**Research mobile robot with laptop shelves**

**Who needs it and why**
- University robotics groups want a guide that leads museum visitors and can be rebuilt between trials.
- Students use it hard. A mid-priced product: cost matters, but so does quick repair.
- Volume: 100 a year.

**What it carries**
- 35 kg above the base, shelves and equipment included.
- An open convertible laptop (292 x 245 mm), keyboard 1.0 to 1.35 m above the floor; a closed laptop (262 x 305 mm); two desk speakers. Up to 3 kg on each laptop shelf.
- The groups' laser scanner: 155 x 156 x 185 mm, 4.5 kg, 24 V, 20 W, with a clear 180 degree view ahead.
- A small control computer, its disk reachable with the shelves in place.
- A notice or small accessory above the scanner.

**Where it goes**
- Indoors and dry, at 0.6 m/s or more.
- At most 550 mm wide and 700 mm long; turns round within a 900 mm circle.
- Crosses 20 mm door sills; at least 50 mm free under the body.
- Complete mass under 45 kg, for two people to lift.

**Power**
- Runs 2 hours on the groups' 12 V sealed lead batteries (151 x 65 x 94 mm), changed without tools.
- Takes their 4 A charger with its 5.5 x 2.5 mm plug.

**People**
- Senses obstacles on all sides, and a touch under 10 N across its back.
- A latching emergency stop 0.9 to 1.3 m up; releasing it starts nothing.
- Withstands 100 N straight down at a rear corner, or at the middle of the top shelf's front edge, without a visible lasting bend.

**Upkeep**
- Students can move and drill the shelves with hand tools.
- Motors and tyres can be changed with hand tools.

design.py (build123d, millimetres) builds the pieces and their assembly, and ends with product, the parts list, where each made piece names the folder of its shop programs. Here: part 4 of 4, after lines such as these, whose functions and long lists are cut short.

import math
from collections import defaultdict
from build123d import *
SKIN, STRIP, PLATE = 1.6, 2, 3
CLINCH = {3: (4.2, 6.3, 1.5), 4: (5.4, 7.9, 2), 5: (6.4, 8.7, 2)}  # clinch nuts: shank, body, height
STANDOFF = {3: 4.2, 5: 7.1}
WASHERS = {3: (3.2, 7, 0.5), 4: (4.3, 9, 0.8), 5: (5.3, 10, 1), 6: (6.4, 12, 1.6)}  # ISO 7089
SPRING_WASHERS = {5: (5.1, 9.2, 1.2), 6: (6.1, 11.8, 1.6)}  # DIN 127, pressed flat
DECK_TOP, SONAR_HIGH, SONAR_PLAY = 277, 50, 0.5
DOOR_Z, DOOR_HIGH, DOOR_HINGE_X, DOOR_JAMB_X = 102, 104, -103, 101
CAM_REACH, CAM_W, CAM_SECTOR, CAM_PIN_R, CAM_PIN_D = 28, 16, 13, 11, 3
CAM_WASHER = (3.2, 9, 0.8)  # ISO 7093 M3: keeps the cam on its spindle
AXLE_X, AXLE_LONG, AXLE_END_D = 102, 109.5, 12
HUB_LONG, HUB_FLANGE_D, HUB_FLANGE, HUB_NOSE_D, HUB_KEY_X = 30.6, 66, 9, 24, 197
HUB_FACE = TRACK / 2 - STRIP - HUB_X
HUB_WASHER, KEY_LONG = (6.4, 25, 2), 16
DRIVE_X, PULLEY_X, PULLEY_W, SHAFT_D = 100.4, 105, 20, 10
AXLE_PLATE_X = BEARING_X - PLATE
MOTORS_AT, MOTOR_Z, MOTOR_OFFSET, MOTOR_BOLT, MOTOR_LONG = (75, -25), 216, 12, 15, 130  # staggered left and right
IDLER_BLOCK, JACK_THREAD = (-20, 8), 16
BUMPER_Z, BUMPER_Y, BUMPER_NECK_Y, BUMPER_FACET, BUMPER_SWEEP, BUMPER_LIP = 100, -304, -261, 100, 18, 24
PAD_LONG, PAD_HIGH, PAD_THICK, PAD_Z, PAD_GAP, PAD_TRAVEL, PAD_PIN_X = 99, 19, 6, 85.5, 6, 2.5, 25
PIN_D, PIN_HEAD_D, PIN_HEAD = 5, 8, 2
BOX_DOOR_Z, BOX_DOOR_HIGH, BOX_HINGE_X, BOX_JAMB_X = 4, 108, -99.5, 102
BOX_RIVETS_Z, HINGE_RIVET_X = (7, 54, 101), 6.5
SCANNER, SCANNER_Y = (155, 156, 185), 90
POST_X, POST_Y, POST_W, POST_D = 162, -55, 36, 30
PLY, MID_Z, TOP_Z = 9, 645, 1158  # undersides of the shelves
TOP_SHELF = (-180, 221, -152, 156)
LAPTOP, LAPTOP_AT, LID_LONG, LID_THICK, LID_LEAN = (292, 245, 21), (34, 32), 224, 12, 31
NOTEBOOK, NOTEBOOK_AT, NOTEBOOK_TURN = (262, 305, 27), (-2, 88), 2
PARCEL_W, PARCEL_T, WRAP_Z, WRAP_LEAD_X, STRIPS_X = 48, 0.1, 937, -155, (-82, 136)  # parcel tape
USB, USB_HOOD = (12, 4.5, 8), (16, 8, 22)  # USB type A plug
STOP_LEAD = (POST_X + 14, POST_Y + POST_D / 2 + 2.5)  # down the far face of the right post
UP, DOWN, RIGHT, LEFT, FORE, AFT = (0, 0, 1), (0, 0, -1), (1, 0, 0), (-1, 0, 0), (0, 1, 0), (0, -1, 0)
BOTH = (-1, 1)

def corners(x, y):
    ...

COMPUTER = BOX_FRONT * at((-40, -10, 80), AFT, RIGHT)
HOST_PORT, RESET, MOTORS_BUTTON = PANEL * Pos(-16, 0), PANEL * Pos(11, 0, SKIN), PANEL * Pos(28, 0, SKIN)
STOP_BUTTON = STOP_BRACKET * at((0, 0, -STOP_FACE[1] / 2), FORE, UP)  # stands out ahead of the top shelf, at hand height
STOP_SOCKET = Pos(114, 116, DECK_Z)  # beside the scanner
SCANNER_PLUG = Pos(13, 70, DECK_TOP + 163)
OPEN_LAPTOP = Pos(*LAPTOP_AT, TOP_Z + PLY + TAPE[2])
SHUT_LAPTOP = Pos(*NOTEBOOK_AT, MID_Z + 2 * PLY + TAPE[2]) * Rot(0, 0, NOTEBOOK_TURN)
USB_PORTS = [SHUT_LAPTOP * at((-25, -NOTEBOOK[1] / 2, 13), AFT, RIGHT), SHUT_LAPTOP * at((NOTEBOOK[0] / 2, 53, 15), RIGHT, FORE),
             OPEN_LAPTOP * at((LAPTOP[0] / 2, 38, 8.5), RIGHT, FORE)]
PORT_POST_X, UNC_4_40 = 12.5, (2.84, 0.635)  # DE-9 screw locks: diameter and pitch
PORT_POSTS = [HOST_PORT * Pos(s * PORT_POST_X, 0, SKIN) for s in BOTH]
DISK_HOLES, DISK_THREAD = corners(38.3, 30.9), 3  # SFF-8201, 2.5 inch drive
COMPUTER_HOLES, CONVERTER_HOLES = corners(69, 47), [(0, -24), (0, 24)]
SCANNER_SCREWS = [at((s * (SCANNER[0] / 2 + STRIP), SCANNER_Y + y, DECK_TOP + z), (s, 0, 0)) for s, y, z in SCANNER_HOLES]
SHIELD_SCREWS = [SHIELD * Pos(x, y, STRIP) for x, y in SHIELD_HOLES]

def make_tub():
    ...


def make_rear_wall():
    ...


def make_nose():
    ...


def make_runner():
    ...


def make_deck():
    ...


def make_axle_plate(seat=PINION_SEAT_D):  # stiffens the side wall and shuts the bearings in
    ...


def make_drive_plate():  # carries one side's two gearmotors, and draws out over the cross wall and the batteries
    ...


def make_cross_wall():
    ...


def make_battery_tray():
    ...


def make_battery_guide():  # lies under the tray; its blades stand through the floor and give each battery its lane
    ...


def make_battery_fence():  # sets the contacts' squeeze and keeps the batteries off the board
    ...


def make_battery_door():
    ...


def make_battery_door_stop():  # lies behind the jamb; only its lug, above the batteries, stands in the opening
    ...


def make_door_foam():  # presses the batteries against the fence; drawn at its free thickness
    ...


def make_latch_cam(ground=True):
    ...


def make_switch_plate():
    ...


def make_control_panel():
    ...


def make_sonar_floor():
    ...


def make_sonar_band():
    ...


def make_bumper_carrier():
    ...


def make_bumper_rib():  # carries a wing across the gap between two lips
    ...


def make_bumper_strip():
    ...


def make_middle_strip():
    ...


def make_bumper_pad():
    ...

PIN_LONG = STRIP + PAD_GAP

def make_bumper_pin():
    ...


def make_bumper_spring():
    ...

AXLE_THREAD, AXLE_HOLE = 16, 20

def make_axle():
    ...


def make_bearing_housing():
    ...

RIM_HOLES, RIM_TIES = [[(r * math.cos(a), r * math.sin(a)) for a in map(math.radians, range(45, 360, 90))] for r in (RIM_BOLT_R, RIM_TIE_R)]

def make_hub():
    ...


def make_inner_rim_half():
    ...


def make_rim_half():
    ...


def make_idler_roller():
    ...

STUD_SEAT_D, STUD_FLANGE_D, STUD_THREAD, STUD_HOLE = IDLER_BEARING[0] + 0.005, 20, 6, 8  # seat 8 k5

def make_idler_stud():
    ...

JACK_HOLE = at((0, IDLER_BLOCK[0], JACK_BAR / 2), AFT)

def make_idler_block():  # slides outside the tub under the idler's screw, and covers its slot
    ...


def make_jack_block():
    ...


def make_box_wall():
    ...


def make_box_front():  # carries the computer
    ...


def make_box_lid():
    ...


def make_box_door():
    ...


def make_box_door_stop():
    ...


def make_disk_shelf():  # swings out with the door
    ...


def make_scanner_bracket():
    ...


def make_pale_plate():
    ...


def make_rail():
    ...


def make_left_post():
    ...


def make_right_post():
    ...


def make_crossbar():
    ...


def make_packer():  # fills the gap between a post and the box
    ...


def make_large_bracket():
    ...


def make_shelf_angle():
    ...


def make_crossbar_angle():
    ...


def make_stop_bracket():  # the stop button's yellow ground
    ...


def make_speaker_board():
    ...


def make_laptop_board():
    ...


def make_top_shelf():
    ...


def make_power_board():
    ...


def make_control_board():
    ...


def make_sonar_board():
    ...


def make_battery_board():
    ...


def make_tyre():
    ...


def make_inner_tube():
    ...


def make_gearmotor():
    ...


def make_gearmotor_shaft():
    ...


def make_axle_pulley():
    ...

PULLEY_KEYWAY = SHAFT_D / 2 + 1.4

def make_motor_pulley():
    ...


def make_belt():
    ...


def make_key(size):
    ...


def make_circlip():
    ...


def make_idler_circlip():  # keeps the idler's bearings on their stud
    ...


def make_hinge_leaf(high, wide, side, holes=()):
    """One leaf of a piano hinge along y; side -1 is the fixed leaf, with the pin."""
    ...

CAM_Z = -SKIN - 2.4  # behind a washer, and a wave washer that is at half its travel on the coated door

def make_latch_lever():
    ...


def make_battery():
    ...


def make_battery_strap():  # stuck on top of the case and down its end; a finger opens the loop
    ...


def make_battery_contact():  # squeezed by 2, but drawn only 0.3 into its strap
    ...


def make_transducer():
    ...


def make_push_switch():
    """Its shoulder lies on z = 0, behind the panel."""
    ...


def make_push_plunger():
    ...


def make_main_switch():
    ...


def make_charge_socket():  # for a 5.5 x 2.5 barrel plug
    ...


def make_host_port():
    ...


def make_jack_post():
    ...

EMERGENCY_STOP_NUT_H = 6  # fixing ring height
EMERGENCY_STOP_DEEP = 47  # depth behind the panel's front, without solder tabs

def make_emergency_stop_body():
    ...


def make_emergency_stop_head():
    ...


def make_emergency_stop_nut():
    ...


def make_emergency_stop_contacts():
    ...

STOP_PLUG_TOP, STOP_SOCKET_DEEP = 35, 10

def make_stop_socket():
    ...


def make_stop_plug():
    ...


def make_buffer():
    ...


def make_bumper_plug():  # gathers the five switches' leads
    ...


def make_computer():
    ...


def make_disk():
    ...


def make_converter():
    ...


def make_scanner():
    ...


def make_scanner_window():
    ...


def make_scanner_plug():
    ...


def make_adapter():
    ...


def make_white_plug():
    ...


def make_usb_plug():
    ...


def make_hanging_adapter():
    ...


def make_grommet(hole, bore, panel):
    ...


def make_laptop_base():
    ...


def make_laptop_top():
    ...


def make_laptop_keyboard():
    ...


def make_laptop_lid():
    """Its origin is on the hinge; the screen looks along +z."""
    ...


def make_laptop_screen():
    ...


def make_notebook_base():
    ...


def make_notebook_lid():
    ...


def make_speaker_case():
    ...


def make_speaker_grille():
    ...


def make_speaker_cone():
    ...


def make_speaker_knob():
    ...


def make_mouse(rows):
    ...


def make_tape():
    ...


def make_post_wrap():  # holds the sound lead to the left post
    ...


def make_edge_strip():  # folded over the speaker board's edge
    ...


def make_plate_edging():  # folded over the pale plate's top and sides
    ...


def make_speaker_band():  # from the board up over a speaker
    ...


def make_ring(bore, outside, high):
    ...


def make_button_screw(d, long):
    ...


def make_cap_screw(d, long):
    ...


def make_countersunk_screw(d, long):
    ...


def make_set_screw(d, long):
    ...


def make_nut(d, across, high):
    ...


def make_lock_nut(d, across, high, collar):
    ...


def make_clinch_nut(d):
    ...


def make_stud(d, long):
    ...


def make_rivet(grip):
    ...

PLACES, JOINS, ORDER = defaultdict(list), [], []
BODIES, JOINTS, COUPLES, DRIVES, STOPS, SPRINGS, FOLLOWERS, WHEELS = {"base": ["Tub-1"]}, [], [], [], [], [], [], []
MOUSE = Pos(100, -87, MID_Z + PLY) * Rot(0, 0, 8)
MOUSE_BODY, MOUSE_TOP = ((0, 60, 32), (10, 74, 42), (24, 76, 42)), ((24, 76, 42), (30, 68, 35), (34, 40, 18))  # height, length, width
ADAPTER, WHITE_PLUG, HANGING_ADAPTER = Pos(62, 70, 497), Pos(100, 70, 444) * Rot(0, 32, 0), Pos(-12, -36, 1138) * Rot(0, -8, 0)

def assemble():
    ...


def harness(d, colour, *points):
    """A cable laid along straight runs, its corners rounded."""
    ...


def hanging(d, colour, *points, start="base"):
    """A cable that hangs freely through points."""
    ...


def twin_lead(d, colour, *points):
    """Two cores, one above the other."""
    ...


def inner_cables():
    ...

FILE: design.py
def outer_cables():
    top = lambda x, y: (OPEN_LAPTOP * Pos(x, y, 8.5)).position
    shut = lambda x, y: (SHUT_LAPTOP * Pos(x, y, 15)).position
    side, near, right = LAPTOP[0] / 2, -NOTEBOOK[1] / 2, NOTEBOOK[0] / 2
    mouse_plug, serial_plug, top_plug = [(port * Pos(0, 0, USB_HOOD[2])).position for port in USB_PORTS]
    stop, stop_plug = (STOP_BUTTON * Pos(0, 0, -EMERGENCY_STOP_DEEP)).position, (STOP_SOCKET * Pos(0, 0, STOP_PLUG_TOP)).position
    return [
        hanging(2.4, "black", top(-90, 2 - LAPTOP[1] / 2), (-66, -115, 1174), (-90, -153, 1171), (-100, -156, 1154), (-135, -100, 1136), (-162, -79, 1122), (-143, -76, 1088), (-147, -74, 1045), (-168, -73, 1015),
                *[(WRAP_LEAD_X, POST_Y - POST_D / 2 - 1.3, WRAP_Z + z) for z in (PARCEL_W + 6, PARCEL_W, 0, -6)], (-152, -74, 854), (-162, -73, 790), (-177, -74, 745), (-177, -75, 722), (-170, -75, 713)),  # sound, down the left post
        hanging(2, "black", (-170, -75, 700), (-184, -75, 692), (-195, -76, 657), (-185, -77, 575), (-149, -77, 530), (-112, -76, 504), (-90, -74, 470), (-80, -130, 458), (-81, -170, 446), (-81, -174, 432),
                (-81, -174, 420), (-72, -140, 390), (-65, -105, 335), (-65, COMPUTER.position.Y - 12, 315)),  # speakers' supply; its thin barrel plug passes the lid before the slit bush goes in
        hanging(2, "black", (SCANNER_PLUG * Pos(-8, 0, 26)).position, (-10, 62, 472), (-28, 45, 483), (-62, 10, 489), (-83, -40, 486), (-86, -72, 482), (-79, -95, 472), (-77, -150, 462), (-78.7, -172, 446),
                (-78.7, -174, 432), (-78.7, -174, 420), (-55, -140, 390), (-40, -105, 335), (-40, COMPUTER.position.Y - 12, 315)),  # from the scanner into the box
        harness(4, "black", stop, stop + Vector(0, -20, 0), (STOP_LEAD[0], 30, TOP_Z - 4), (*STOP_LEAD, TOP_Z - 4), (*STOP_LEAD, 350), (stop_plug.X, stop_plug.Y, 350), stop_plug),  # stop button
        *twin_lead(1.4, "black", (-120, -72, 672), (-108, -66, 659), (-60, -64, 656), (60, -64, 656), (125, -66, 656), (146, -78, 660), (158, -80, 672)),  # between the speakers
        hanging(1.6, "black", mouse_plug, (-19, -94, 677), (0, -100, 666), (35, -112, 656), (70, -116, 656), (MOUSE * Pos(-16, -18.5, 9)).position),
        hanging(5, "light grey", top(-side, 110), (-140, 150, 1176), (-160, 168, 1164), (-130, 150, 1146), (-40, 50, 1150), (6, -8, 1132), (14, -10, 1086), (50, -10, 1064), (100, -10, 1074), (122, -8, 1110), (100, -2, 1146),
                (50, 2, 1150), (18, 2, 1120), (32, 2, 1080), (66, 2, 1068), (80, 8, 1100), (72, 12, 1140), (46, 14, 1146), (62, 12, 1108), (86, 10, 1056), (104, 14, 1056), (134, 20, 1100), (112, 24, 1146),
                (56, 26, 1146), (42, 26, 1110), (84, 26, 1068), (143, 22, 1046), (196, 0, 984), (237, 0, 916), (236, 0, 853),
                (200, 10, 808), (178, 120, 735), (160, 190, 692), shut(right, 110)),  # network lead, coiled under the top shelf
        hanging(3.5, "white", top(side - 4, -13), (196, 19, 1181), (218, 10, 1176), (227, -5, 1160), (204, -28, 1130), (209, -30, 1075), (202, -30, 1015), (180, -28, 995), (168, -30, 940), (168, -30, 760), (176, -20, 700),
                (166, 8, 681), shut(right, -75)),
        hanging(4, "black", top(-20, LAPTOP[1] / 2), (14, 174, 1170), (10, 168, 1148), (-40, 30, 1146), (-46, -16, 1118), (-16, -22, 1073), (22, -22, 1100), (32, -24, 1140), (110, -22, 1149), (162, -12, 1142), (215, -22, 1147),
                (232, 10, 1162), (224, 58, 1176), top_plug),  # a loop of spare lead
        hanging(3, "black", top(-60, LAPTOP[1] / 2), (-26, 174, 1170), (-26, 168, 1152), (-20, 60, 1151), (-16, -4, 1152), (-14, -25, 1151), HANGING_ADAPTER.position),
        hanging(3, "black", (SCANNER_PLUG * Pos(0, 0, 48)).position, (14, 70, 494), (22, 70, 500), (ADAPTER * Pos(-29, 0)).position),
        hanging(3, "black", (ADAPTER * Pos(29, 0)).position, (106, 70, 492), (116, 70, 476), (WHITE_PLUG * Pos(0, 0, 23)).position),
        hanging(3.5, "white", (WHITE_PLUG * Pos(0, 0, -23)).position, (85, 58, 412), (90, 10, 425), (92, -50, 445), (76, -76, 454), (38, -76, 474), (9, -75, 504), (38, -75, 531), (77, -75, 571), (97, -66, 622), (90, 60, 636),
                (80, 250, 644), (78, 276, 660), (76, 264, 679), shut(82, -near)),  # scanner data
        hanging(3, "black", (HOST_PORT * Pos(0, 0, 6)).position, (-61, 6, 330), (-45, 14, 410), (0, 24, 436), (70, 24, 442), (120, 20, 500), (160, 0, 600), (196, 132, 634), (202, 146, 668), (175, 147, 680),
                serial_plug),  # serial lead from the base to the shut laptop
    ]


def tapped(d, pitch, start, end, male=False):
    return {"male": male, "d": d, "pitch": pitch, "from": list(start), "to": list(end)}


def tapped_at(place, spots, d, pitch, start, deep):
    return [tapped(d, pitch, *[(place.inverse() * spot * Pos(0, 0, -z)).position for z in (start, start + deep)]) for spot in spots]


def made(piece, material, finish, **more):
    return {piece: {"folder": piece.lower().replace(" ", "_"), "material": material, "finish": finish, **more}}


def bought(name, material, finish, grams, **more):
    return {"bought": name, "material": material, "finish": finish, "grams": grams, **more}


def placed(piece, shape):
    return [place * shape for place in PLACES[piece]]


if __name__ == "__main__":
    assemble()
    assembly = Compound(children=[
        *placed("Tub", make_tub()),  # Tub
        *placed("Rear wall", make_rear_wall()),  # Rear wall
        *placed("Nose", make_nose()),  # Nose
        *placed("Deck", make_deck()),  # Deck
        *placed("Axle plate", make_axle_plate()),  # Axle plate
        *placed("Drive plate", make_drive_plate()),  # Drive plate
        *placed("Cross wall", make_cross_wall()),  # Cross wall
        *placed("Battery tray", make_battery_tray()),  # Battery tray
        *placed("Battery guide", make_battery_guide()),  # Battery guide
        *placed("Battery fence", make_battery_fence()),  # Battery fence
        *placed("Battery door", make_battery_door()),  # Battery door
        *placed("Battery door stop", make_battery_door_stop()),  # Battery door stop
        *placed("Door foam", make_door_foam()),  # Door foam
        *placed("Latch cam", make_latch_cam()),  # Latch cam
        *placed("Switch plate", make_switch_plate()),  # Switch plate
        *placed("Control panel", make_control_panel()),  # Control panel
        *placed("Sonar floor", make_sonar_floor()),  # Sonar floor
        *placed("Sonar band", make_sonar_band()),  # Sonar band
        *placed("Bumper carrier", make_bumper_carrier()),  # Bumper carrier
        *placed("Bumper rib", make_bumper_rib()),  # Bumper rib
        *placed("Bumper strip", make_bumper_strip()),  # Bumper strip
        *placed("Middle strip", make_middle_strip()),  # Middle strip
        *placed("Bumper pad", make_bumper_pad()),  # Bumper pad
        *placed("Bumper pin", make_bumper_pin()),  # Bumper pin
        *placed("Bumper spring", make_bumper_spring()),  # Bumper spring
        *placed("Axle", make_axle()),  # Axle
        *placed("Bearing housing", make_bearing_housing()),  # Bearing housing
        *placed("Hub", make_hub()),  # Hub
        *placed("Rim half", make_rim_half()),  # Rim half
        *placed("Inner rim half", make_inner_rim_half()),  # Inner rim half
        *placed("Idler roller", make_idler_roller()),  # Idler roller
        *placed("Idler stud", make_idler_stud()),  # Idler stud
        *placed("Idler block", make_idler_block()),  # Idler block
        *placed("Jack block", make_jack_block()),  # Jack block
        *placed("Runner", make_runner()),  # Runner
        *placed("Box wall", make_box_wall()),  # Box wall
        *placed("Box front", make_box_front()),  # Box front
        *placed("Box lid", make_box_lid()),  # Box lid
        *placed("Box door", make_box_door()),  # Box door
        *placed("Box door stop", make_box_door_stop()),  # Box door stop
        *placed("Disk shelf", make_disk_shelf()),  # Disk shelf
        *placed("Scanner bracket", make_scanner_bracket()),  # Scanner bracket
        *placed("Pale plate", make_pale_plate()),  # Pale plate
        *placed("Rail", make_rail()),  # Rail
        *placed("Left post", make_left_post()),  # Left post
        *placed("Right post", make_right_post()),  # Right post
        *placed("Crossbar", make_crossbar()),  # Crossbar
        *placed("Packer", make_packer()),  # Packer
        *placed("Speaker board", make_speaker_board()),  # Speaker board
        *placed("Laptop board", make_laptop_board()),  # Laptop board
        *placed("Top shelf", make_top_shelf()),  # Top shelf
        *placed("Large bracket", make_large_bracket()),  # Large bracket
        *placed("Shelf angle", make_shelf_angle()),  # Shelf angle
        *placed("Crossbar angle", make_crossbar_angle()),  # Crossbar angle
        *placed("Stop bracket", make_stop_bracket()),  # Stop bracket
        *placed("Power board", make_power_board()),  # Power board
        *placed("Control board", make_control_board()),  # Control board
        *placed("Sonar board", make_sonar_board()),  # Sonar board
        *placed("Battery board", make_battery_board()),  # Battery board
        *placed("Tyre", make_tyre()),  # Tyre
        *placed("Inner tube", make_inner_tube()),  # Inner tube
        *placed("Gearmotor", make_gearmotor()),  # Gearmotor
        *placed("Gearmotor shaft", make_gearmotor_shaft()),  # Gearmotor shaft
        *placed("Axle pulley", make_axle_pulley()),  # Axle pulley
        *placed("Motor pulley", make_motor_pulley()),  # Motor pulley
        *placed("Belt", make_belt()),  # Belt
        *placed("Circlip", make_circlip()),  # Circlip
        *placed("Idler circlip", make_idler_circlip()),  # Idler circlip
        *placed("Latch lever", make_latch_lever()),  # Latch lever
        *placed("Battery", make_battery()),  # Battery
        *placed("Battery strap", make_battery_strap()),  # Battery strap
        *placed("Battery contact", make_battery_contact()),  # Battery contact
        *placed("Push switch", make_push_switch()),  # Push switch
        *placed("Main switch", make_main_switch()),  # Main switch
        *placed("Host port", make_host_port()),  # Host port
        *placed("Jack post", make_jack_post()),  # Jack post
        *placed("Stop button", make_emergency_stop_body()),  # Stop button
        *placed("Stop button head", make_emergency_stop_head()),  # Stop button head
        *placed("Stop button contacts", make_emergency_stop_contacts()),  # Stop button contacts
        *placed("Stop socket", make_stop_socket()),  # Stop socket
        *placed("Stop socket nut", make_nut(12, 14, 2)),  # Stop socket nut
        *placed("Stop plug", make_stop_plug()),  # Stop plug
        *placed("Bumper plug", make_bumper_plug()),  # Bumper plug
        *placed("Buffer", make_buffer()),  # Buffer
        *placed("Computer", make_computer()),  # Computer
        *placed("Disk", make_disk()),  # Disk
        *placed("Converter", make_converter()),  # Converter
        *placed("Scanner", make_scanner()),  # Scanner
        *placed("Scanner window", make_scanner_window()),  # Scanner window
        *placed("Scanner plug", make_scanner_plug()),  # Scanner plug
        *placed("White plug", make_white_plug()),  # White plug
        *placed("USB plug", make_usb_plug()),  # USB plug
        *placed("Hanging adapter", make_hanging_adapter()),  # Hanging adapter
        *placed("Laptop base", make_laptop_base()),  # Laptop base
        *placed("Laptop top", make_laptop_top()),  # Laptop top
        *placed("Laptop keyboard", make_laptop_keyboard()),  # Laptop keyboard
        *placed("Laptop lid", make_laptop_lid()),  # Laptop lid
        *placed("Laptop screen", make_laptop_screen()),  # Laptop screen
        *placed("Speaker case", make_speaker_case()),  # Speaker case
        *placed("Speaker grille", make_speaker_grille()),  # Speaker grille
        *placed("Speaker cone", make_speaker_cone()),  # Speaker cone
        *placed("Speaker knob", make_speaker_knob()),  # Speaker knob
        *placed("Tape", make_tape()),  # Tape
        *placed("Post wrap", make_post_wrap()),  # Post wrap
        *placed("Edge strip", make_edge_strip()),  # Edge strip
        *placed("Plate edging", make_plate_edging()),  # Plate edging
        *placed("Speaker band", make_speaker_band()),  # Speaker band
        *placed("Shut laptop base", make_notebook_base()),  # Shut laptop base
        *placed("Shut laptop lid", make_notebook_lid()),  # Shut laptop lid
        *placed("Mouse", make_mouse(MOUSE_BODY)),  # Mouse
        *placed("Mouse top", make_mouse(MOUSE_TOP)),  # Mouse top
        *placed("Serial adapter", make_adapter()),  # Serial adapter
        *placed("Sonar transducer", make_transducer()),  # Sonar transducer
        *placed("Push switch plunger", make_push_plunger()),  # Push switch plunger
        *placed("Push switch nut", make_nut(7, 10, 1.8)),  # Push switch nut
        *placed("Charging socket", make_charge_socket()),  # Charging socket
        *placed("Panel nut M8", make_nut(8, 13, 4)),  # Panel nut M8
        *placed("Stop button nut", make_emergency_stop_nut()),  # Stop button nut
        *placed("Battery hinge fixed leaf", make_hinge_leaf(DOOR_HIGH, 8.5, -1)),  # Battery hinge fixed leaf
        *placed("Battery hinge door leaf", make_hinge_leaf(DOOR_HIGH, 8.5, 1)),  # Battery hinge door leaf
        *placed("Box hinge fixed leaf", make_hinge_leaf(BOX_DOOR_HIGH, 10, -1, BOX_RIVETS_Z)),  # Box hinge fixed leaf
        *placed("Box hinge door leaf", make_hinge_leaf(BOX_DOOR_HIGH, 10, 1, BOX_RIVETS_Z)),  # Box hinge door leaf
        *placed("Small grommet", make_grommet(8, 5, SKIN)),  # Small grommet
        *placed("Box grommet", make_grommet(20, 15, SKIN)),  # Box grommet
        *placed("Deck grommet", make_grommet(20, 12, PLATE)),  # Deck grommet
        *placed("Axle bearing inner ring", make_ring(15, 20.4, 9)),  # Axle bearing inner ring
        *placed("Axle bearing outer ring", make_ring(20.9, 32, 9)),  # Axle bearing outer ring
        *placed("Idler bearing inner ring", make_ring(8, 12.5, 7)),  # Idler bearing inner ring
        *placed("Idler bearing outer ring", make_ring(13, 22, 7)),  # Idler bearing outer ring
        *placed("Pinion bearing inner ring", make_ring(8, 10.6, 5)),  # Pinion bearing inner ring
        *placed("Pinion bearing outer ring", make_ring(11.1, 16, 5)),  # Pinion bearing outer ring
        *placed("Key 3", make_key(3)),  # Key 3
        *placed("Key 4", make_key(4)),  # Key 4
        *placed("Key 5", make_key(5)),  # Key 5
        *placed("Hub washer", make_ring(*HUB_WASHER)),  # Hub washer
        *placed("Cam washer", make_ring(*CAM_WASHER)),  # Cam washer
        *placed("Washer M3", make_ring(*WASHERS[3])),  # Washer M3
        *placed("Washer M4", make_ring(*WASHERS[4])),  # Washer M4
        *placed("Washer M5", make_ring(*WASHERS[5])),  # Washer M5
        *placed("Washer M6", make_ring(*WASHERS[6])),  # Washer M6
        *placed("Spring washer M5", make_ring(*SPRING_WASHERS[5])),  # Spring washer M5
        *placed("Spring washer M6", make_ring(*SPRING_WASHERS[6])),  # Spring washer M6
        *placed("Wave washer M6", make_ring(6.4, 12, 0.5)),  # Wave washer M6
        *placed("Set screw M3x3", make_set_screw(3, 3)),  # Set screw M3x3
        *placed("Nut M4", make_lock_nut(4, 7, 3.2, 1.8)),  # Nut M4
        *placed("Nut M5", make_lock_nut(5, 8, 4.7, 1.5)),  # Nut M5
        *placed("Screw M3x4", make_button_screw(3, 4)),  # Screw M3x4
        *placed("Screw M3x6", make_button_screw(3, 6)),  # Screw M3x6
        *placed("Screw M4x8", make_button_screw(4, 8)),  # Screw M4x8
        *placed("Screw M4x40", make_button_screw(4, 40)),  # Screw M4x40
        *placed("Screw M5x25", make_button_screw(5, 25)),  # Screw M5x25
        *placed("Screw M4x45", make_button_screw(4, 45)),  # Screw M4x45
        *placed("Screw M5x50", make_button_screw(5, 50)),  # Screw M5x50
        *placed("Screw M5x8", make_button_screw(5, 8)),  # Screw M5x8
        *placed("Screw M5x12", make_button_screw(5, 12)),  # Screw M5x12
        *placed("Screw M5x35", make_button_screw(5, 35)),  # Screw M5x35
        *placed("Screw M5x45", make_button_screw(5, 45)),  # Screw M5x45
        *placed("Cap screw M3x5", make_cap_screw(3, 5)),  # Cap screw M3x5
        *placed("Cap screw M4x25", make_cap_screw(4, 25)),  # Cap screw M4x25
        *placed("Cap screw M4x35", make_cap_screw(4, 35)),  # Cap screw M4x35
        *placed("Cap screw M5x12", make_cap_screw(5, 12)),  # Cap screw M5x12
        *placed("Cap screw M5x25", make_cap_screw(5, 25)),  # Cap screw M5x25
        *placed("Cap screw M6x12", make_cap_screw(6, 12)),  # Cap screw M6x12
        *placed("Countersunk screw M3x8", make_countersunk_screw(3, 8)),  # Countersunk screw M3x8
        *placed("Countersunk screw M4x20", make_countersunk_screw(4, 20)),  # Countersunk screw M4x20
        *placed("Countersunk screw M4x25", make_countersunk_screw(4, 25)),  # Countersunk screw M4x25
        *placed("Countersunk screw M5x12", make_countersunk_screw(5, 12)),  # Countersunk screw M5x12
        *placed("Clinch nut M3", make_clinch_nut(3)),  # Clinch nut M3
        *placed("Clinch nut M4", make_clinch_nut(4)),  # Clinch nut M4
        *placed("Clinch nut M5", make_clinch_nut(5)),  # Clinch nut M5
        *placed("Standoff M3x8", make_ring(3, STANDOFF[3], 8)),  # Standoff M3x8
        *placed("Standoff M3x10", make_ring(3, STANDOFF[3], 10)),  # Standoff M3x10
        *placed("Standoff M5x28", make_ring(5, STANDOFF[5], 28)),  # Standoff M5x28
        *placed("Wall spacer", make_ring(4.3, 8, AXLE_PLATE_X - DRIVE_X)),  # Wall spacer
        *placed("Stud M4x10", make_stud(4, 10)),  # Stud M4x10
        *placed("Cam pin", make_stud(CAM_PIN_D, 6)),  # Cam pin
        *placed("Rivet 2.4", make_rivet(2.4)),  # Rivet 2.4
        *placed("Rivet 3.2", make_rivet(3.2)),  # Rivet 3.2
    ])

    SHEET, BAR, RED, BLACK, YELLOW, PINE = "aluminium 5052-H32", "aluminium 6061-T6", "#d8261e paint", "#14171d paint", "#e0ac14 paint", "pine"
    GEARMOTOR = "brushed gear motor 12 V 4.1 A, 32:1 spur gearhead 51 mm, 1.9 N m steady and 3.5 for a short time, keyed 10 mm shaft with 8 mm end, with 250-line encoder"
    TYRE = "pneumatic tyre 9x3.50-4 with inner tube, 220 x 83, 75 kg"
    PUSH = "panel push switch 7 mm, momentary, closes at 1.5 of 3 mm travel, 1 A"
    STOP = "emergency stop button 22 mm, 40 mm head, twist release, 2 NC"
    LASER = "laser scanner 180 degrees, LMS 200 size, 24 V 20 W"
    TABLET, PORTABLE, SPEAKER, POINTER = "convertible laptop 12 inch with its battery and torque hinge", "laptop 14 inch with its battery", "active desk speaker 5 V 1 W", "USB travel mouse"
    LOW_HINGE, HIGH_HINGE = "aluminium continuous hinge 17 x 0.8, 103 long", "continuous hinge 20 x 0.8, 107 long, stainless"
    product = {
        "name": "Skid-steer guide robot with laptop tower",
        "yearly": 100,
        "pieces": {
            **made("Tub", SHEET, RED), **made("Rear wall", SHEET, RED), **made("Nose", SHEET, RED), **made("Deck", SHEET, BLACK),
            **made("Axle plate", SHEET, "aluminium"), **made("Drive plate", SHEET, "aluminium"), **made("Cross wall", SHEET, "aluminium"), **made("Battery tray", SHEET, "aluminium"),
            **made("Battery door", SHEET, RED), **made("Battery door stop", SHEET, RED), **made("Door foam", "foam", "black rubber"), **made("Latch cam", "stainless steel 304", "stainless steel"),
            **made("Switch plate", SHEET, "aluminium"), **made("Control panel", SHEET, BLACK), **made("Sonar floor", SHEET, RED), **made("Sonar band", SHEET, RED),
            **made("Bumper carrier", SHEET, RED), **made("Bumper rib", SHEET, RED), **made("Bumper strip", SHEET, BLACK), **made("Bumper pad", "rubber EPDM", "black rubber"),
            **made("Middle strip", SHEET, RED),
            **made("Bumper pin", "stainless steel 303", "stainless steel", threads=[tapped(3, 0.5, (0, 0, PIN_LONG), (0, 0, -PIN_HEAD))]), **made("Bumper spring", "stainless steel 304", "stainless steel"),
            **made("Axle", "steel C45", "steel", threads=[tapped(6, 1, (0, 0, AXLE_LONG), (0, 0, AXLE_LONG - AXLE_THREAD))]), **made("Bearing housing", BAR, "black anodised"),
            **made("Hub", BAR, "black anodised", threads=[tapped(5, 0.8, (x, y, HUB_FACE), (x, y, HUB_FACE - HUB_FLANGE)) for x, y in RIM_HOLES]), **made("Rim half", SHEET, YELLOW),
            **made("Idler roller", BAR, "aluminium"), **made("Idler stud", "stainless steel 303", "stainless steel", threads=[tapped(5, 0.8, (0, 0, 0), (0, 0, STUD_THREAD))]),
            **made("Idler block", BAR, "black anodised", threads=tapped_at(Pos(), [JACK_HOLE], 4, 0.7, 0, JACK_THREAD)), **made("Jack block", BAR, "black anodised"), **made("Runner", BAR, "black anodised"),
            **made("Inner rim half", SHEET, YELLOW), **made("Battery guide", "stainless steel 304", "stainless steel"), **made("Stop bracket", "mild steel S235", YELLOW),
            **made("Box wall", SHEET, BLACK), **made("Box front", SHEET, BLACK), **made("Box lid", SHEET, BLACK), **made("Box door", SHEET, BLACK), **made("Box door stop", SHEET, BLACK),
            **made("Battery fence", SHEET, "aluminium"), **made("Disk shelf", SHEET, "aluminium"), **made("Scanner bracket", SHEET, BLACK), **made("Pale plate", SHEET, "#d5e4f2 paint"),
            **made("Rail", PINE, PINE), **made("Left post", PINE, PINE), **made("Right post", PINE, PINE), **made("Crossbar", PINE, PINE), **made("Packer", PINE, PINE),
            **made("Speaker board", "plywood", "plywood"), **made("Laptop board", "plywood", "plywood"), **made("Top shelf", "plywood", "plywood"),
            **made("Large bracket", "mild steel S235", "white paint"), **made("Shelf angle", "mild steel S235", "white paint"), **made("Crossbar angle", "mild steel S235", "zinc steel"),
            **made("Power board", "FR4", "green"), **made("Control board", "FR4", "green"), **made("Sonar board", "FR4", "green"), **made("Battery board", "FR4", "green"),
            "Tyre": bought(TYRE, "rubber", "#4a4d4e rubber", 850), "Inner tube": bought(TYRE, "butyl rubber", "black rubber", 130, flexible=True),
            "Gearmotor": bought(GEARMOTOR, "steel", "zinc steel", 600, threads=[tapped(3, 0.5, (x, y + MOTOR_OFFSET, 0), (x, y + MOTOR_OFFSET, -8)) for x, y in corners(MOTOR_BOLT, MOTOR_BOLT)]),
            "Gearmotor shaft": bought(GEARMOTOR, "steel", "steel", 15),
            "Axle pulley": bought("timing pulley HTD 5M, 48 teeth, 15 mm belt, no hub, bore 12, keyway", "aluminium 6061", "aluminium", 225),
            "Motor pulley": bought("timing pulley HTD 5M, 16 teeth, 15 mm belt, no hub, bore 10, keyway", "steel C45", "steel", 54, threads=[tapped(3, 0.5, (PULLEY_KEYWAY, 0, PULLEY_W / 2), (10, 0, PULLEY_W / 2))]),
            "Belt": bought("timing belt round-tooth 5 mm, 15 wide, endless, 950 long, 190 teeth", "rubber", "black rubber", 49, flexible=True),
            "Axle bearing inner ring": {"bought": "BEARING 6002"}, "Axle bearing outer ring": {"bought": "BEARING 6002"},
            "Idler bearing inner ring": {"bought": "BEARING 608"}, "Idler bearing outer ring": {"bought": "BEARING 608"},
            "Pinion bearing inner ring": {"bought": "BEARING 688"}, "Pinion bearing outer ring": {"bought": "BEARING 688"},
            "Wall spacer": bought("aluminium round spacer M4 x 28, plain, outside 8", "aluminium", "aluminium", 2.7),
            "Cam pin": {"bought": "STUD M3x6"},
            **{f"Key {b}": bought(f"parallel key DIN6885 A {b} x {b} x {KEY_LONG}, steel C45", "steel C45", "steel", grams) for b, grams in ((3, 1.1), (4, 1.9), (5, 2.9))},
            **{f"Spring washer M{d}": bought(f"spring lock washer DIN 127 B M{d}", "spring steel", "zinc steel", grams) for d, grams in ((5, 0.4), (6, 0.9))},
            "Circlip": bought("shaft circlip DIN 471 12 x 1, groove 11.5 x 1.1", "spring steel", "blackened steel", 0.6, flexible=True),
            "Idler circlip": bought("shaft circlip DIN 471 8 x 0.8, groove 7.6 x 0.9", "spring steel", "blackened steel", 0.2, flexible=True),
            "Hub washer": bought("penny washer M6, 25 x 2, zinc steel", "steel", "zinc steel", 7.2), "Cam washer": bought("large or penny washer ISO7093 M3, 9 x 0.8, zinc steel", "steel", "zinc steel", 0.35),
            "Battery hinge fixed leaf": bought(LOW_HINGE, SHEET, "aluminium", 4), "Battery hinge door leaf": bought(LOW_HINGE, SHEET, RED, 3),
            "Box hinge fixed leaf": bought(HIGH_HINGE, "stainless steel 304", "stainless steel", 12), "Box hinge door leaf": bought(HIGH_HINGE, "stainless steel 304", "stainless steel", 9),
            "Latch lever": bought("quarter-turn latch lever with 6 mm spindle", "zinc", "black paint", 18, threads=[tapped(3, 0.5, (0, 0, CAM_Z - PLATE), (0, 0, 2))]),
            "Battery": bought("sealed lead battery 12 V 9 Ah, 151 x 65 x 94, with sleeved contact straps", "ABS", "dark grey plastic", 2550),
            "Battery strap": bought("self-adhesive webbing pull loop 20 wide", "fabric", "black fabric", 3),
            "Battery contact": bought("leaf spring battery contact 10 wide, 12.6 free height, 5 N at 2 mm, 20 A", "phosphor bronze", "brass", 1.4, flexible=True),
            "Sonar transducer": bought("electrostatic ultrasonic range sensor 43 mm with driver, 5 V", "stainless steel 304", "#8a7a42 paint", 17),
            "Push switch": bought(PUSH, "PA6", "black plastic", 3, threads=[tapped(7, 0.75, (0, 0, 0), (0, 0, 4.5), True)]), "Push switch plunger": bought(PUSH, "acetal (POM)", "white plastic", 0.3),
            "Push switch nut": bought("panel nut M7x0.75", "brass C360", "zinc steel", 0.7, threads=[tapped(7, 0.75, (0, 0, 0), (0, 0, 1.8))]),
            "Main switch": bought("rocker switch with screw flange, 10 A", "PA6", "black plastic", 7, threads=[tapped(3, 0.5, (0, s * 14, 0), (0, s * 14, -3)) for s in BOTH]),
            "Charging socket": bought("DC barrel socket, panel 5.5 x 2.5, M8, 24 V 5 A", "brass C360", "zinc steel", 3, threads=[tapped(8, 1, (0, 0, 0), (0, 0, -8), True)]),
            "Panel nut M8": {"bought": "ISO4035 M8x1"},
            "Host port": bought("D-sub socket DE-9 with 4-40 inserts, RS-232", "steel", "zinc steel", 7, threads=tapped_at(HOST_PORT, PORT_POSTS, *UNC_4_40, SKIN, 3)),
            "Jack post": bought("D-sub jack post 4-40 UNC", "brass C360", "zinc steel", 0.8, threads=[tapped(*UNC_4_40, (0, 0, 0), (0, 0, -5), True), tapped(*UNC_4_40, (0, 0, 4.5), (0, 0, 0.5))]),
            "Stop button": bought(STOP, "PA6", "black plastic", 14, threads=[tapped(22, 1.5, (0, 0, -13), (0, 0, -0.5), True)]),
            "Stop button head": bought(STOP, "PA6", "red plastic", 14), "Stop button contacts": bought(STOP, "PA6", "grey plastic", 28),
            "Stop button nut": bought(STOP, "PA6", "grey plastic", 4, threads=[tapped(22, 1.5, (0, 0, -STRIP - EMERGENCY_STOP_NUT_H), (0, 0, -STRIP))]),
            "Stop socket": bought("circular panel socket GX12, 4 pins", "zinc", "zinc steel", 6, threads=[tapped(12, 1, (0, 0, 0), (0, 0, 9.5), True)]),
            "Stop socket nut": bought("panel nut M12x1", "brass C360", "zinc steel", 1, threads=[tapped(12, 1, (0, 0, 0), (0, 0, 2))]),
            "Stop plug": bought("circular cable plug GX12, 4 pins", "zinc", "zinc steel", 10, threads=[tapped(12, 1, (0, 0, 5.3), (0, 0, 9.5))]),
            "Bumper plug": bought("six-way keyed plug and socket, screw mount", "PA6", "black plastic", 6, threads=[tapped(3, 0.5, (0, 0, 0), (0, 0, -5))]),
            "Buffer": bought("self-adhesive polyurethane buffer 7 x 6", "rubber PU", "white plastic", 0.2),
            "Computer": bought("single-board computer 3.5 inch with heat sink, 12 V 12 W", "FR4", "green plastic", 280),
            "Disk": bought("hard disk 2.5 inch, 5 V 2 W", "aluminium", "aluminium", 100, threads=[tapped(3, 0.5, (x, y, 0), (x, y, DISK_THREAD)) for x, y in DISK_HOLES]),
            "Converter": bought("DC-DC converter 12 V to 24 V, 2 A", "aluminium", "aluminium", 100, threads=[tapped(3, 0.5, (x, y, 0), (x, y, 7)) for x, y in CONVERTER_HOLES]),
            "Scanner": bought(LASER, "aluminium", "#2f86c4 paint", 4300, threads=tapped_at(Pos(0, SCANNER_Y, DECK_TOP), SCANNER_SCREWS, 5, 0.8, STRIP, 12)
                              + tapped_at(Pos(0, SCANNER_Y, DECK_TOP), SHIELD_SCREWS, 4, 0.7, STRIP, 8)),
            "Scanner window": bought(LASER, "PC", "black plastic", 200), "Scanner plug": bought("serial plug with hood", "PVC", "black plastic", 12),
            "Serial adapter": bought("RS-422 to USB adapter in its lead", "ABS", "black plastic", 25), "White plug": bought("USB plug and socket in a lead", "PVC", "white plastic", 9),
            "USB plug": bought("USB type A plug on its lead", "PVC", "black plastic", 5), "Hanging adapter": bought("USB adapter on its lead", "ABS", "#2b2b29 plastic", 15),
            "Small grommet": bought("soft cable bush 8 x 5 for 1.6 mm sheet, slit", "rubber", "black rubber", 0.4),
            "Box grommet": bought("soft cable bush 20 x 15 for 1.6 mm sheet", "rubber", "black rubber", 1.2),
            "Deck grommet": bought("soft cable bush 20 x 12 for 3 mm plate", "rubber", "black rubber", 1.4),
            "Laptop base": bought(TABLET, "PC-ABS", "#23262a plastic", 1050), "Laptop top": bought(TABLET, "PC-ABS", "#9a9c98 plastic", 250),
            "Laptop keyboard": bought(TABLET, "ABS", "#2b2b29 plastic", 100), "Laptop lid": bought(TABLET, "PC-ABS", "#202528 plastic", 450),
            "Laptop screen": bought(TABLET, "glass", "#8f88a6 plastic", 200),
            "Shut laptop base": bought(PORTABLE, "PC-ABS", "#222830 plastic", 2100), "Shut laptop lid": bought(PORTABLE, "PC-ABS", "#858a84 plastic", 700),
            "Speaker case": bought(SPEAKER, "ABS", "#a3a6a5 plastic", 220), "Speaker grille": bought(SPEAKER, "ABS", "#bcc5cd plastic", 20),
            "Speaker cone": bought(SPEAKER, "ABS", "chrome", 2), "Speaker knob": bought(SPEAKER, "ABS", "chrome", 1),
            "Mouse": bought(POINTER, "ABS", "black plastic", 45), "Mouse top": bought(POINTER, "ABS", "#8d9294 plastic", 10),

            "Post wrap": bought("PVC parcel tape 48 wide, two turns", "PVC", "#b08a58 plastic", 0.7, flexible=True),
            "Edge strip": bought("PVC parcel tape 48 wide, 50 long", "PVC", "#b08a58 plastic", 0.2, flexible=True),
            "Plate edging": bought("PVC parcel tape, cut 18 wide, 260 long", "PVC", "#b08a58 plastic", 0.6, flexible=True),
            "Speaker band": bought("PVC parcel tape, cut 18 wide, 335 long", "PVC", "#b08a58 plastic", 0.8, flexible=True),
            "Tape": bought("self-adhesive hook-and-loop tape 50 x 100", "fabric", "black fabric", 4),
            **{f"Screw {size}": {"bought": f"ISO7380 {size}", "finish": "stainless steel"} for size in ("M3x4", "M3x6", "M4x8", "M4x40", "M4x45", "M5x8", "M5x12", "M5x25", "M5x35", "M5x45", "M5x50")},
            **{f"Cap screw {size}": {"bought": f"ISO4762 {size}", "finish": "stainless steel"} for size in ("M3x5", "M4x25", "M4x35", "M5x12", "M5x25", "M6x12")},
            **{f"Countersunk screw {size}": {"bought": f"ISO10642 {size}", "finish": "stainless steel"} for size in ("M3x8", "M4x20", "M4x25", "M5x12")},
            **{f"Nut {size}": {"bought": f"ISO10511 {size}"} for size in ("M4", "M5")},
            **{f"Clinch nut M{size}": {"bought": f"CLINCH M{size}"} for size in CLINCH},
            **{f"Standoff {size}": {"bought": f"STANDOFF {size}"} for size in ("M3x8", "M3x10", "M5x28")},
            **{f"Rivet {grip}": {"bought": f"RIVET 2.5x{grip}", "finish": "aluminium"} for grip in (2.4, 3.2)},
            "Set screw M3x3": {"bought": "ISO4026 M3x3"}, "Stud M4x10": {"bought": "STUD M4x10"}, **{f"Washer M{size}": {"bought": f"ISO7089 M{size}"} for size in WASHERS}, "Wave washer M6": {"bought": "DIN137 M6"},
        },
        "bodies": BODIES, "joins": JOINS, "joints": JOINTS, "stops": STOPS, "couples": COUPLES, "followers": FOLLOWERS, "springs": SPRINGS, "drives": DRIVES,
        "rolls": {"along": list(FORE), "wheels": WHEELS},
        "tools": [{"on": "Deck-1", "at": [0, 0, DECK_TOP], "payload_kg": 35}],
        "carries": [{"on": ["Deck-1"], "newtons": 343}, {"on": ["Top shelf-1"], "newtons": 30}, {"on": ["Laptop board-1"], "newtons": 30}],
        # Rails
        #   12 V battery, 37 A peak: three 9 Ah batteries in parallel, each with spring contacts and a 20 A fuse; 40 A main fuse on the battery board, 2 x 6 mm2 lead to the power board.
        #   12 V switched, 7.5 A fuse: main switch; feeds the relays, the computer and, through it, the converter. The charging socket feeds the batteries by two diodes and the same fuse, 4 A.
        #   5 V 2 A: regulator on the power board; control board, encoders and sonar. 24 V 2 A: converter in the box; scanner.
        # Drivers and inputs
        #   Left and right gearmotors, 4.1 A each, 8.5 A peak: one MOSFET bridge a side, whose driver interlocks the legs and limits the current to 17 A; then a 30 A relay a side,
        #   and a 5 A resetting fuse, an XT30 plug and a 2 x 1 mm2 lead to each motor. A relay that drops lays a braking resistor across its motors. No holding brakes, no fan.
        #   Stop button, by a four-core lead and the socket in the deck: one contact drops the relays, the other switches both drivers off and tells the controller.
        #   The relays hold themselves: after a stop, a reset or switching on they pull in only when the controller allows it and the motors button is pressed.
        #   Four encoders, each on a counter chip; five bumper switches, each on its own input; reset button, host port and computer: each by its own lead to the control board.
        #   Sixteen sonar: a four-core lead each to their arc's multiplexer board, and a bus from there to the control board.
        #   Scanner: serial adapter and USB lead to the shut laptop. Both laptops run on their own batteries.
        "cables": inner_cables() + outer_cables(),
        "order": ORDER,
        "show": [{"move": {"roll": 700}, "seconds": 2}, {"move": {"laptop lid": 20}, "seconds": 0.8}, {"move": {"roll": -150}, "seconds": 2.2},
                 {"move": {"bumper pad 2": PAD_TRAVEL, "bumper pad 4": PAD_TRAVEL}, "seconds": 0.3},
                 {"move": {"roll": 0, "bumper pad 2": 0, "bumper pad 4": 0, "laptop lid": 0}, "seconds": 1}],
        "spec": {"grams": 39600, "volts": 12, "run_hours": 2,  # mass estimated: 24.2 kg base, and what it carries
                 "loads": [{"on": "Bumper carrier-1", "newtons": 100, "way": list(DOWN), "at": [230, BUMPER_NECK_Y - 6, BUMPER_Z]},
                           {"on": "Top shelf-1", "newtons": 100, "way": list(DOWN), "at": [0, TOP_SHELF[3] - 10, TOP_Z + PLY]}]},  # a hand's push
    }
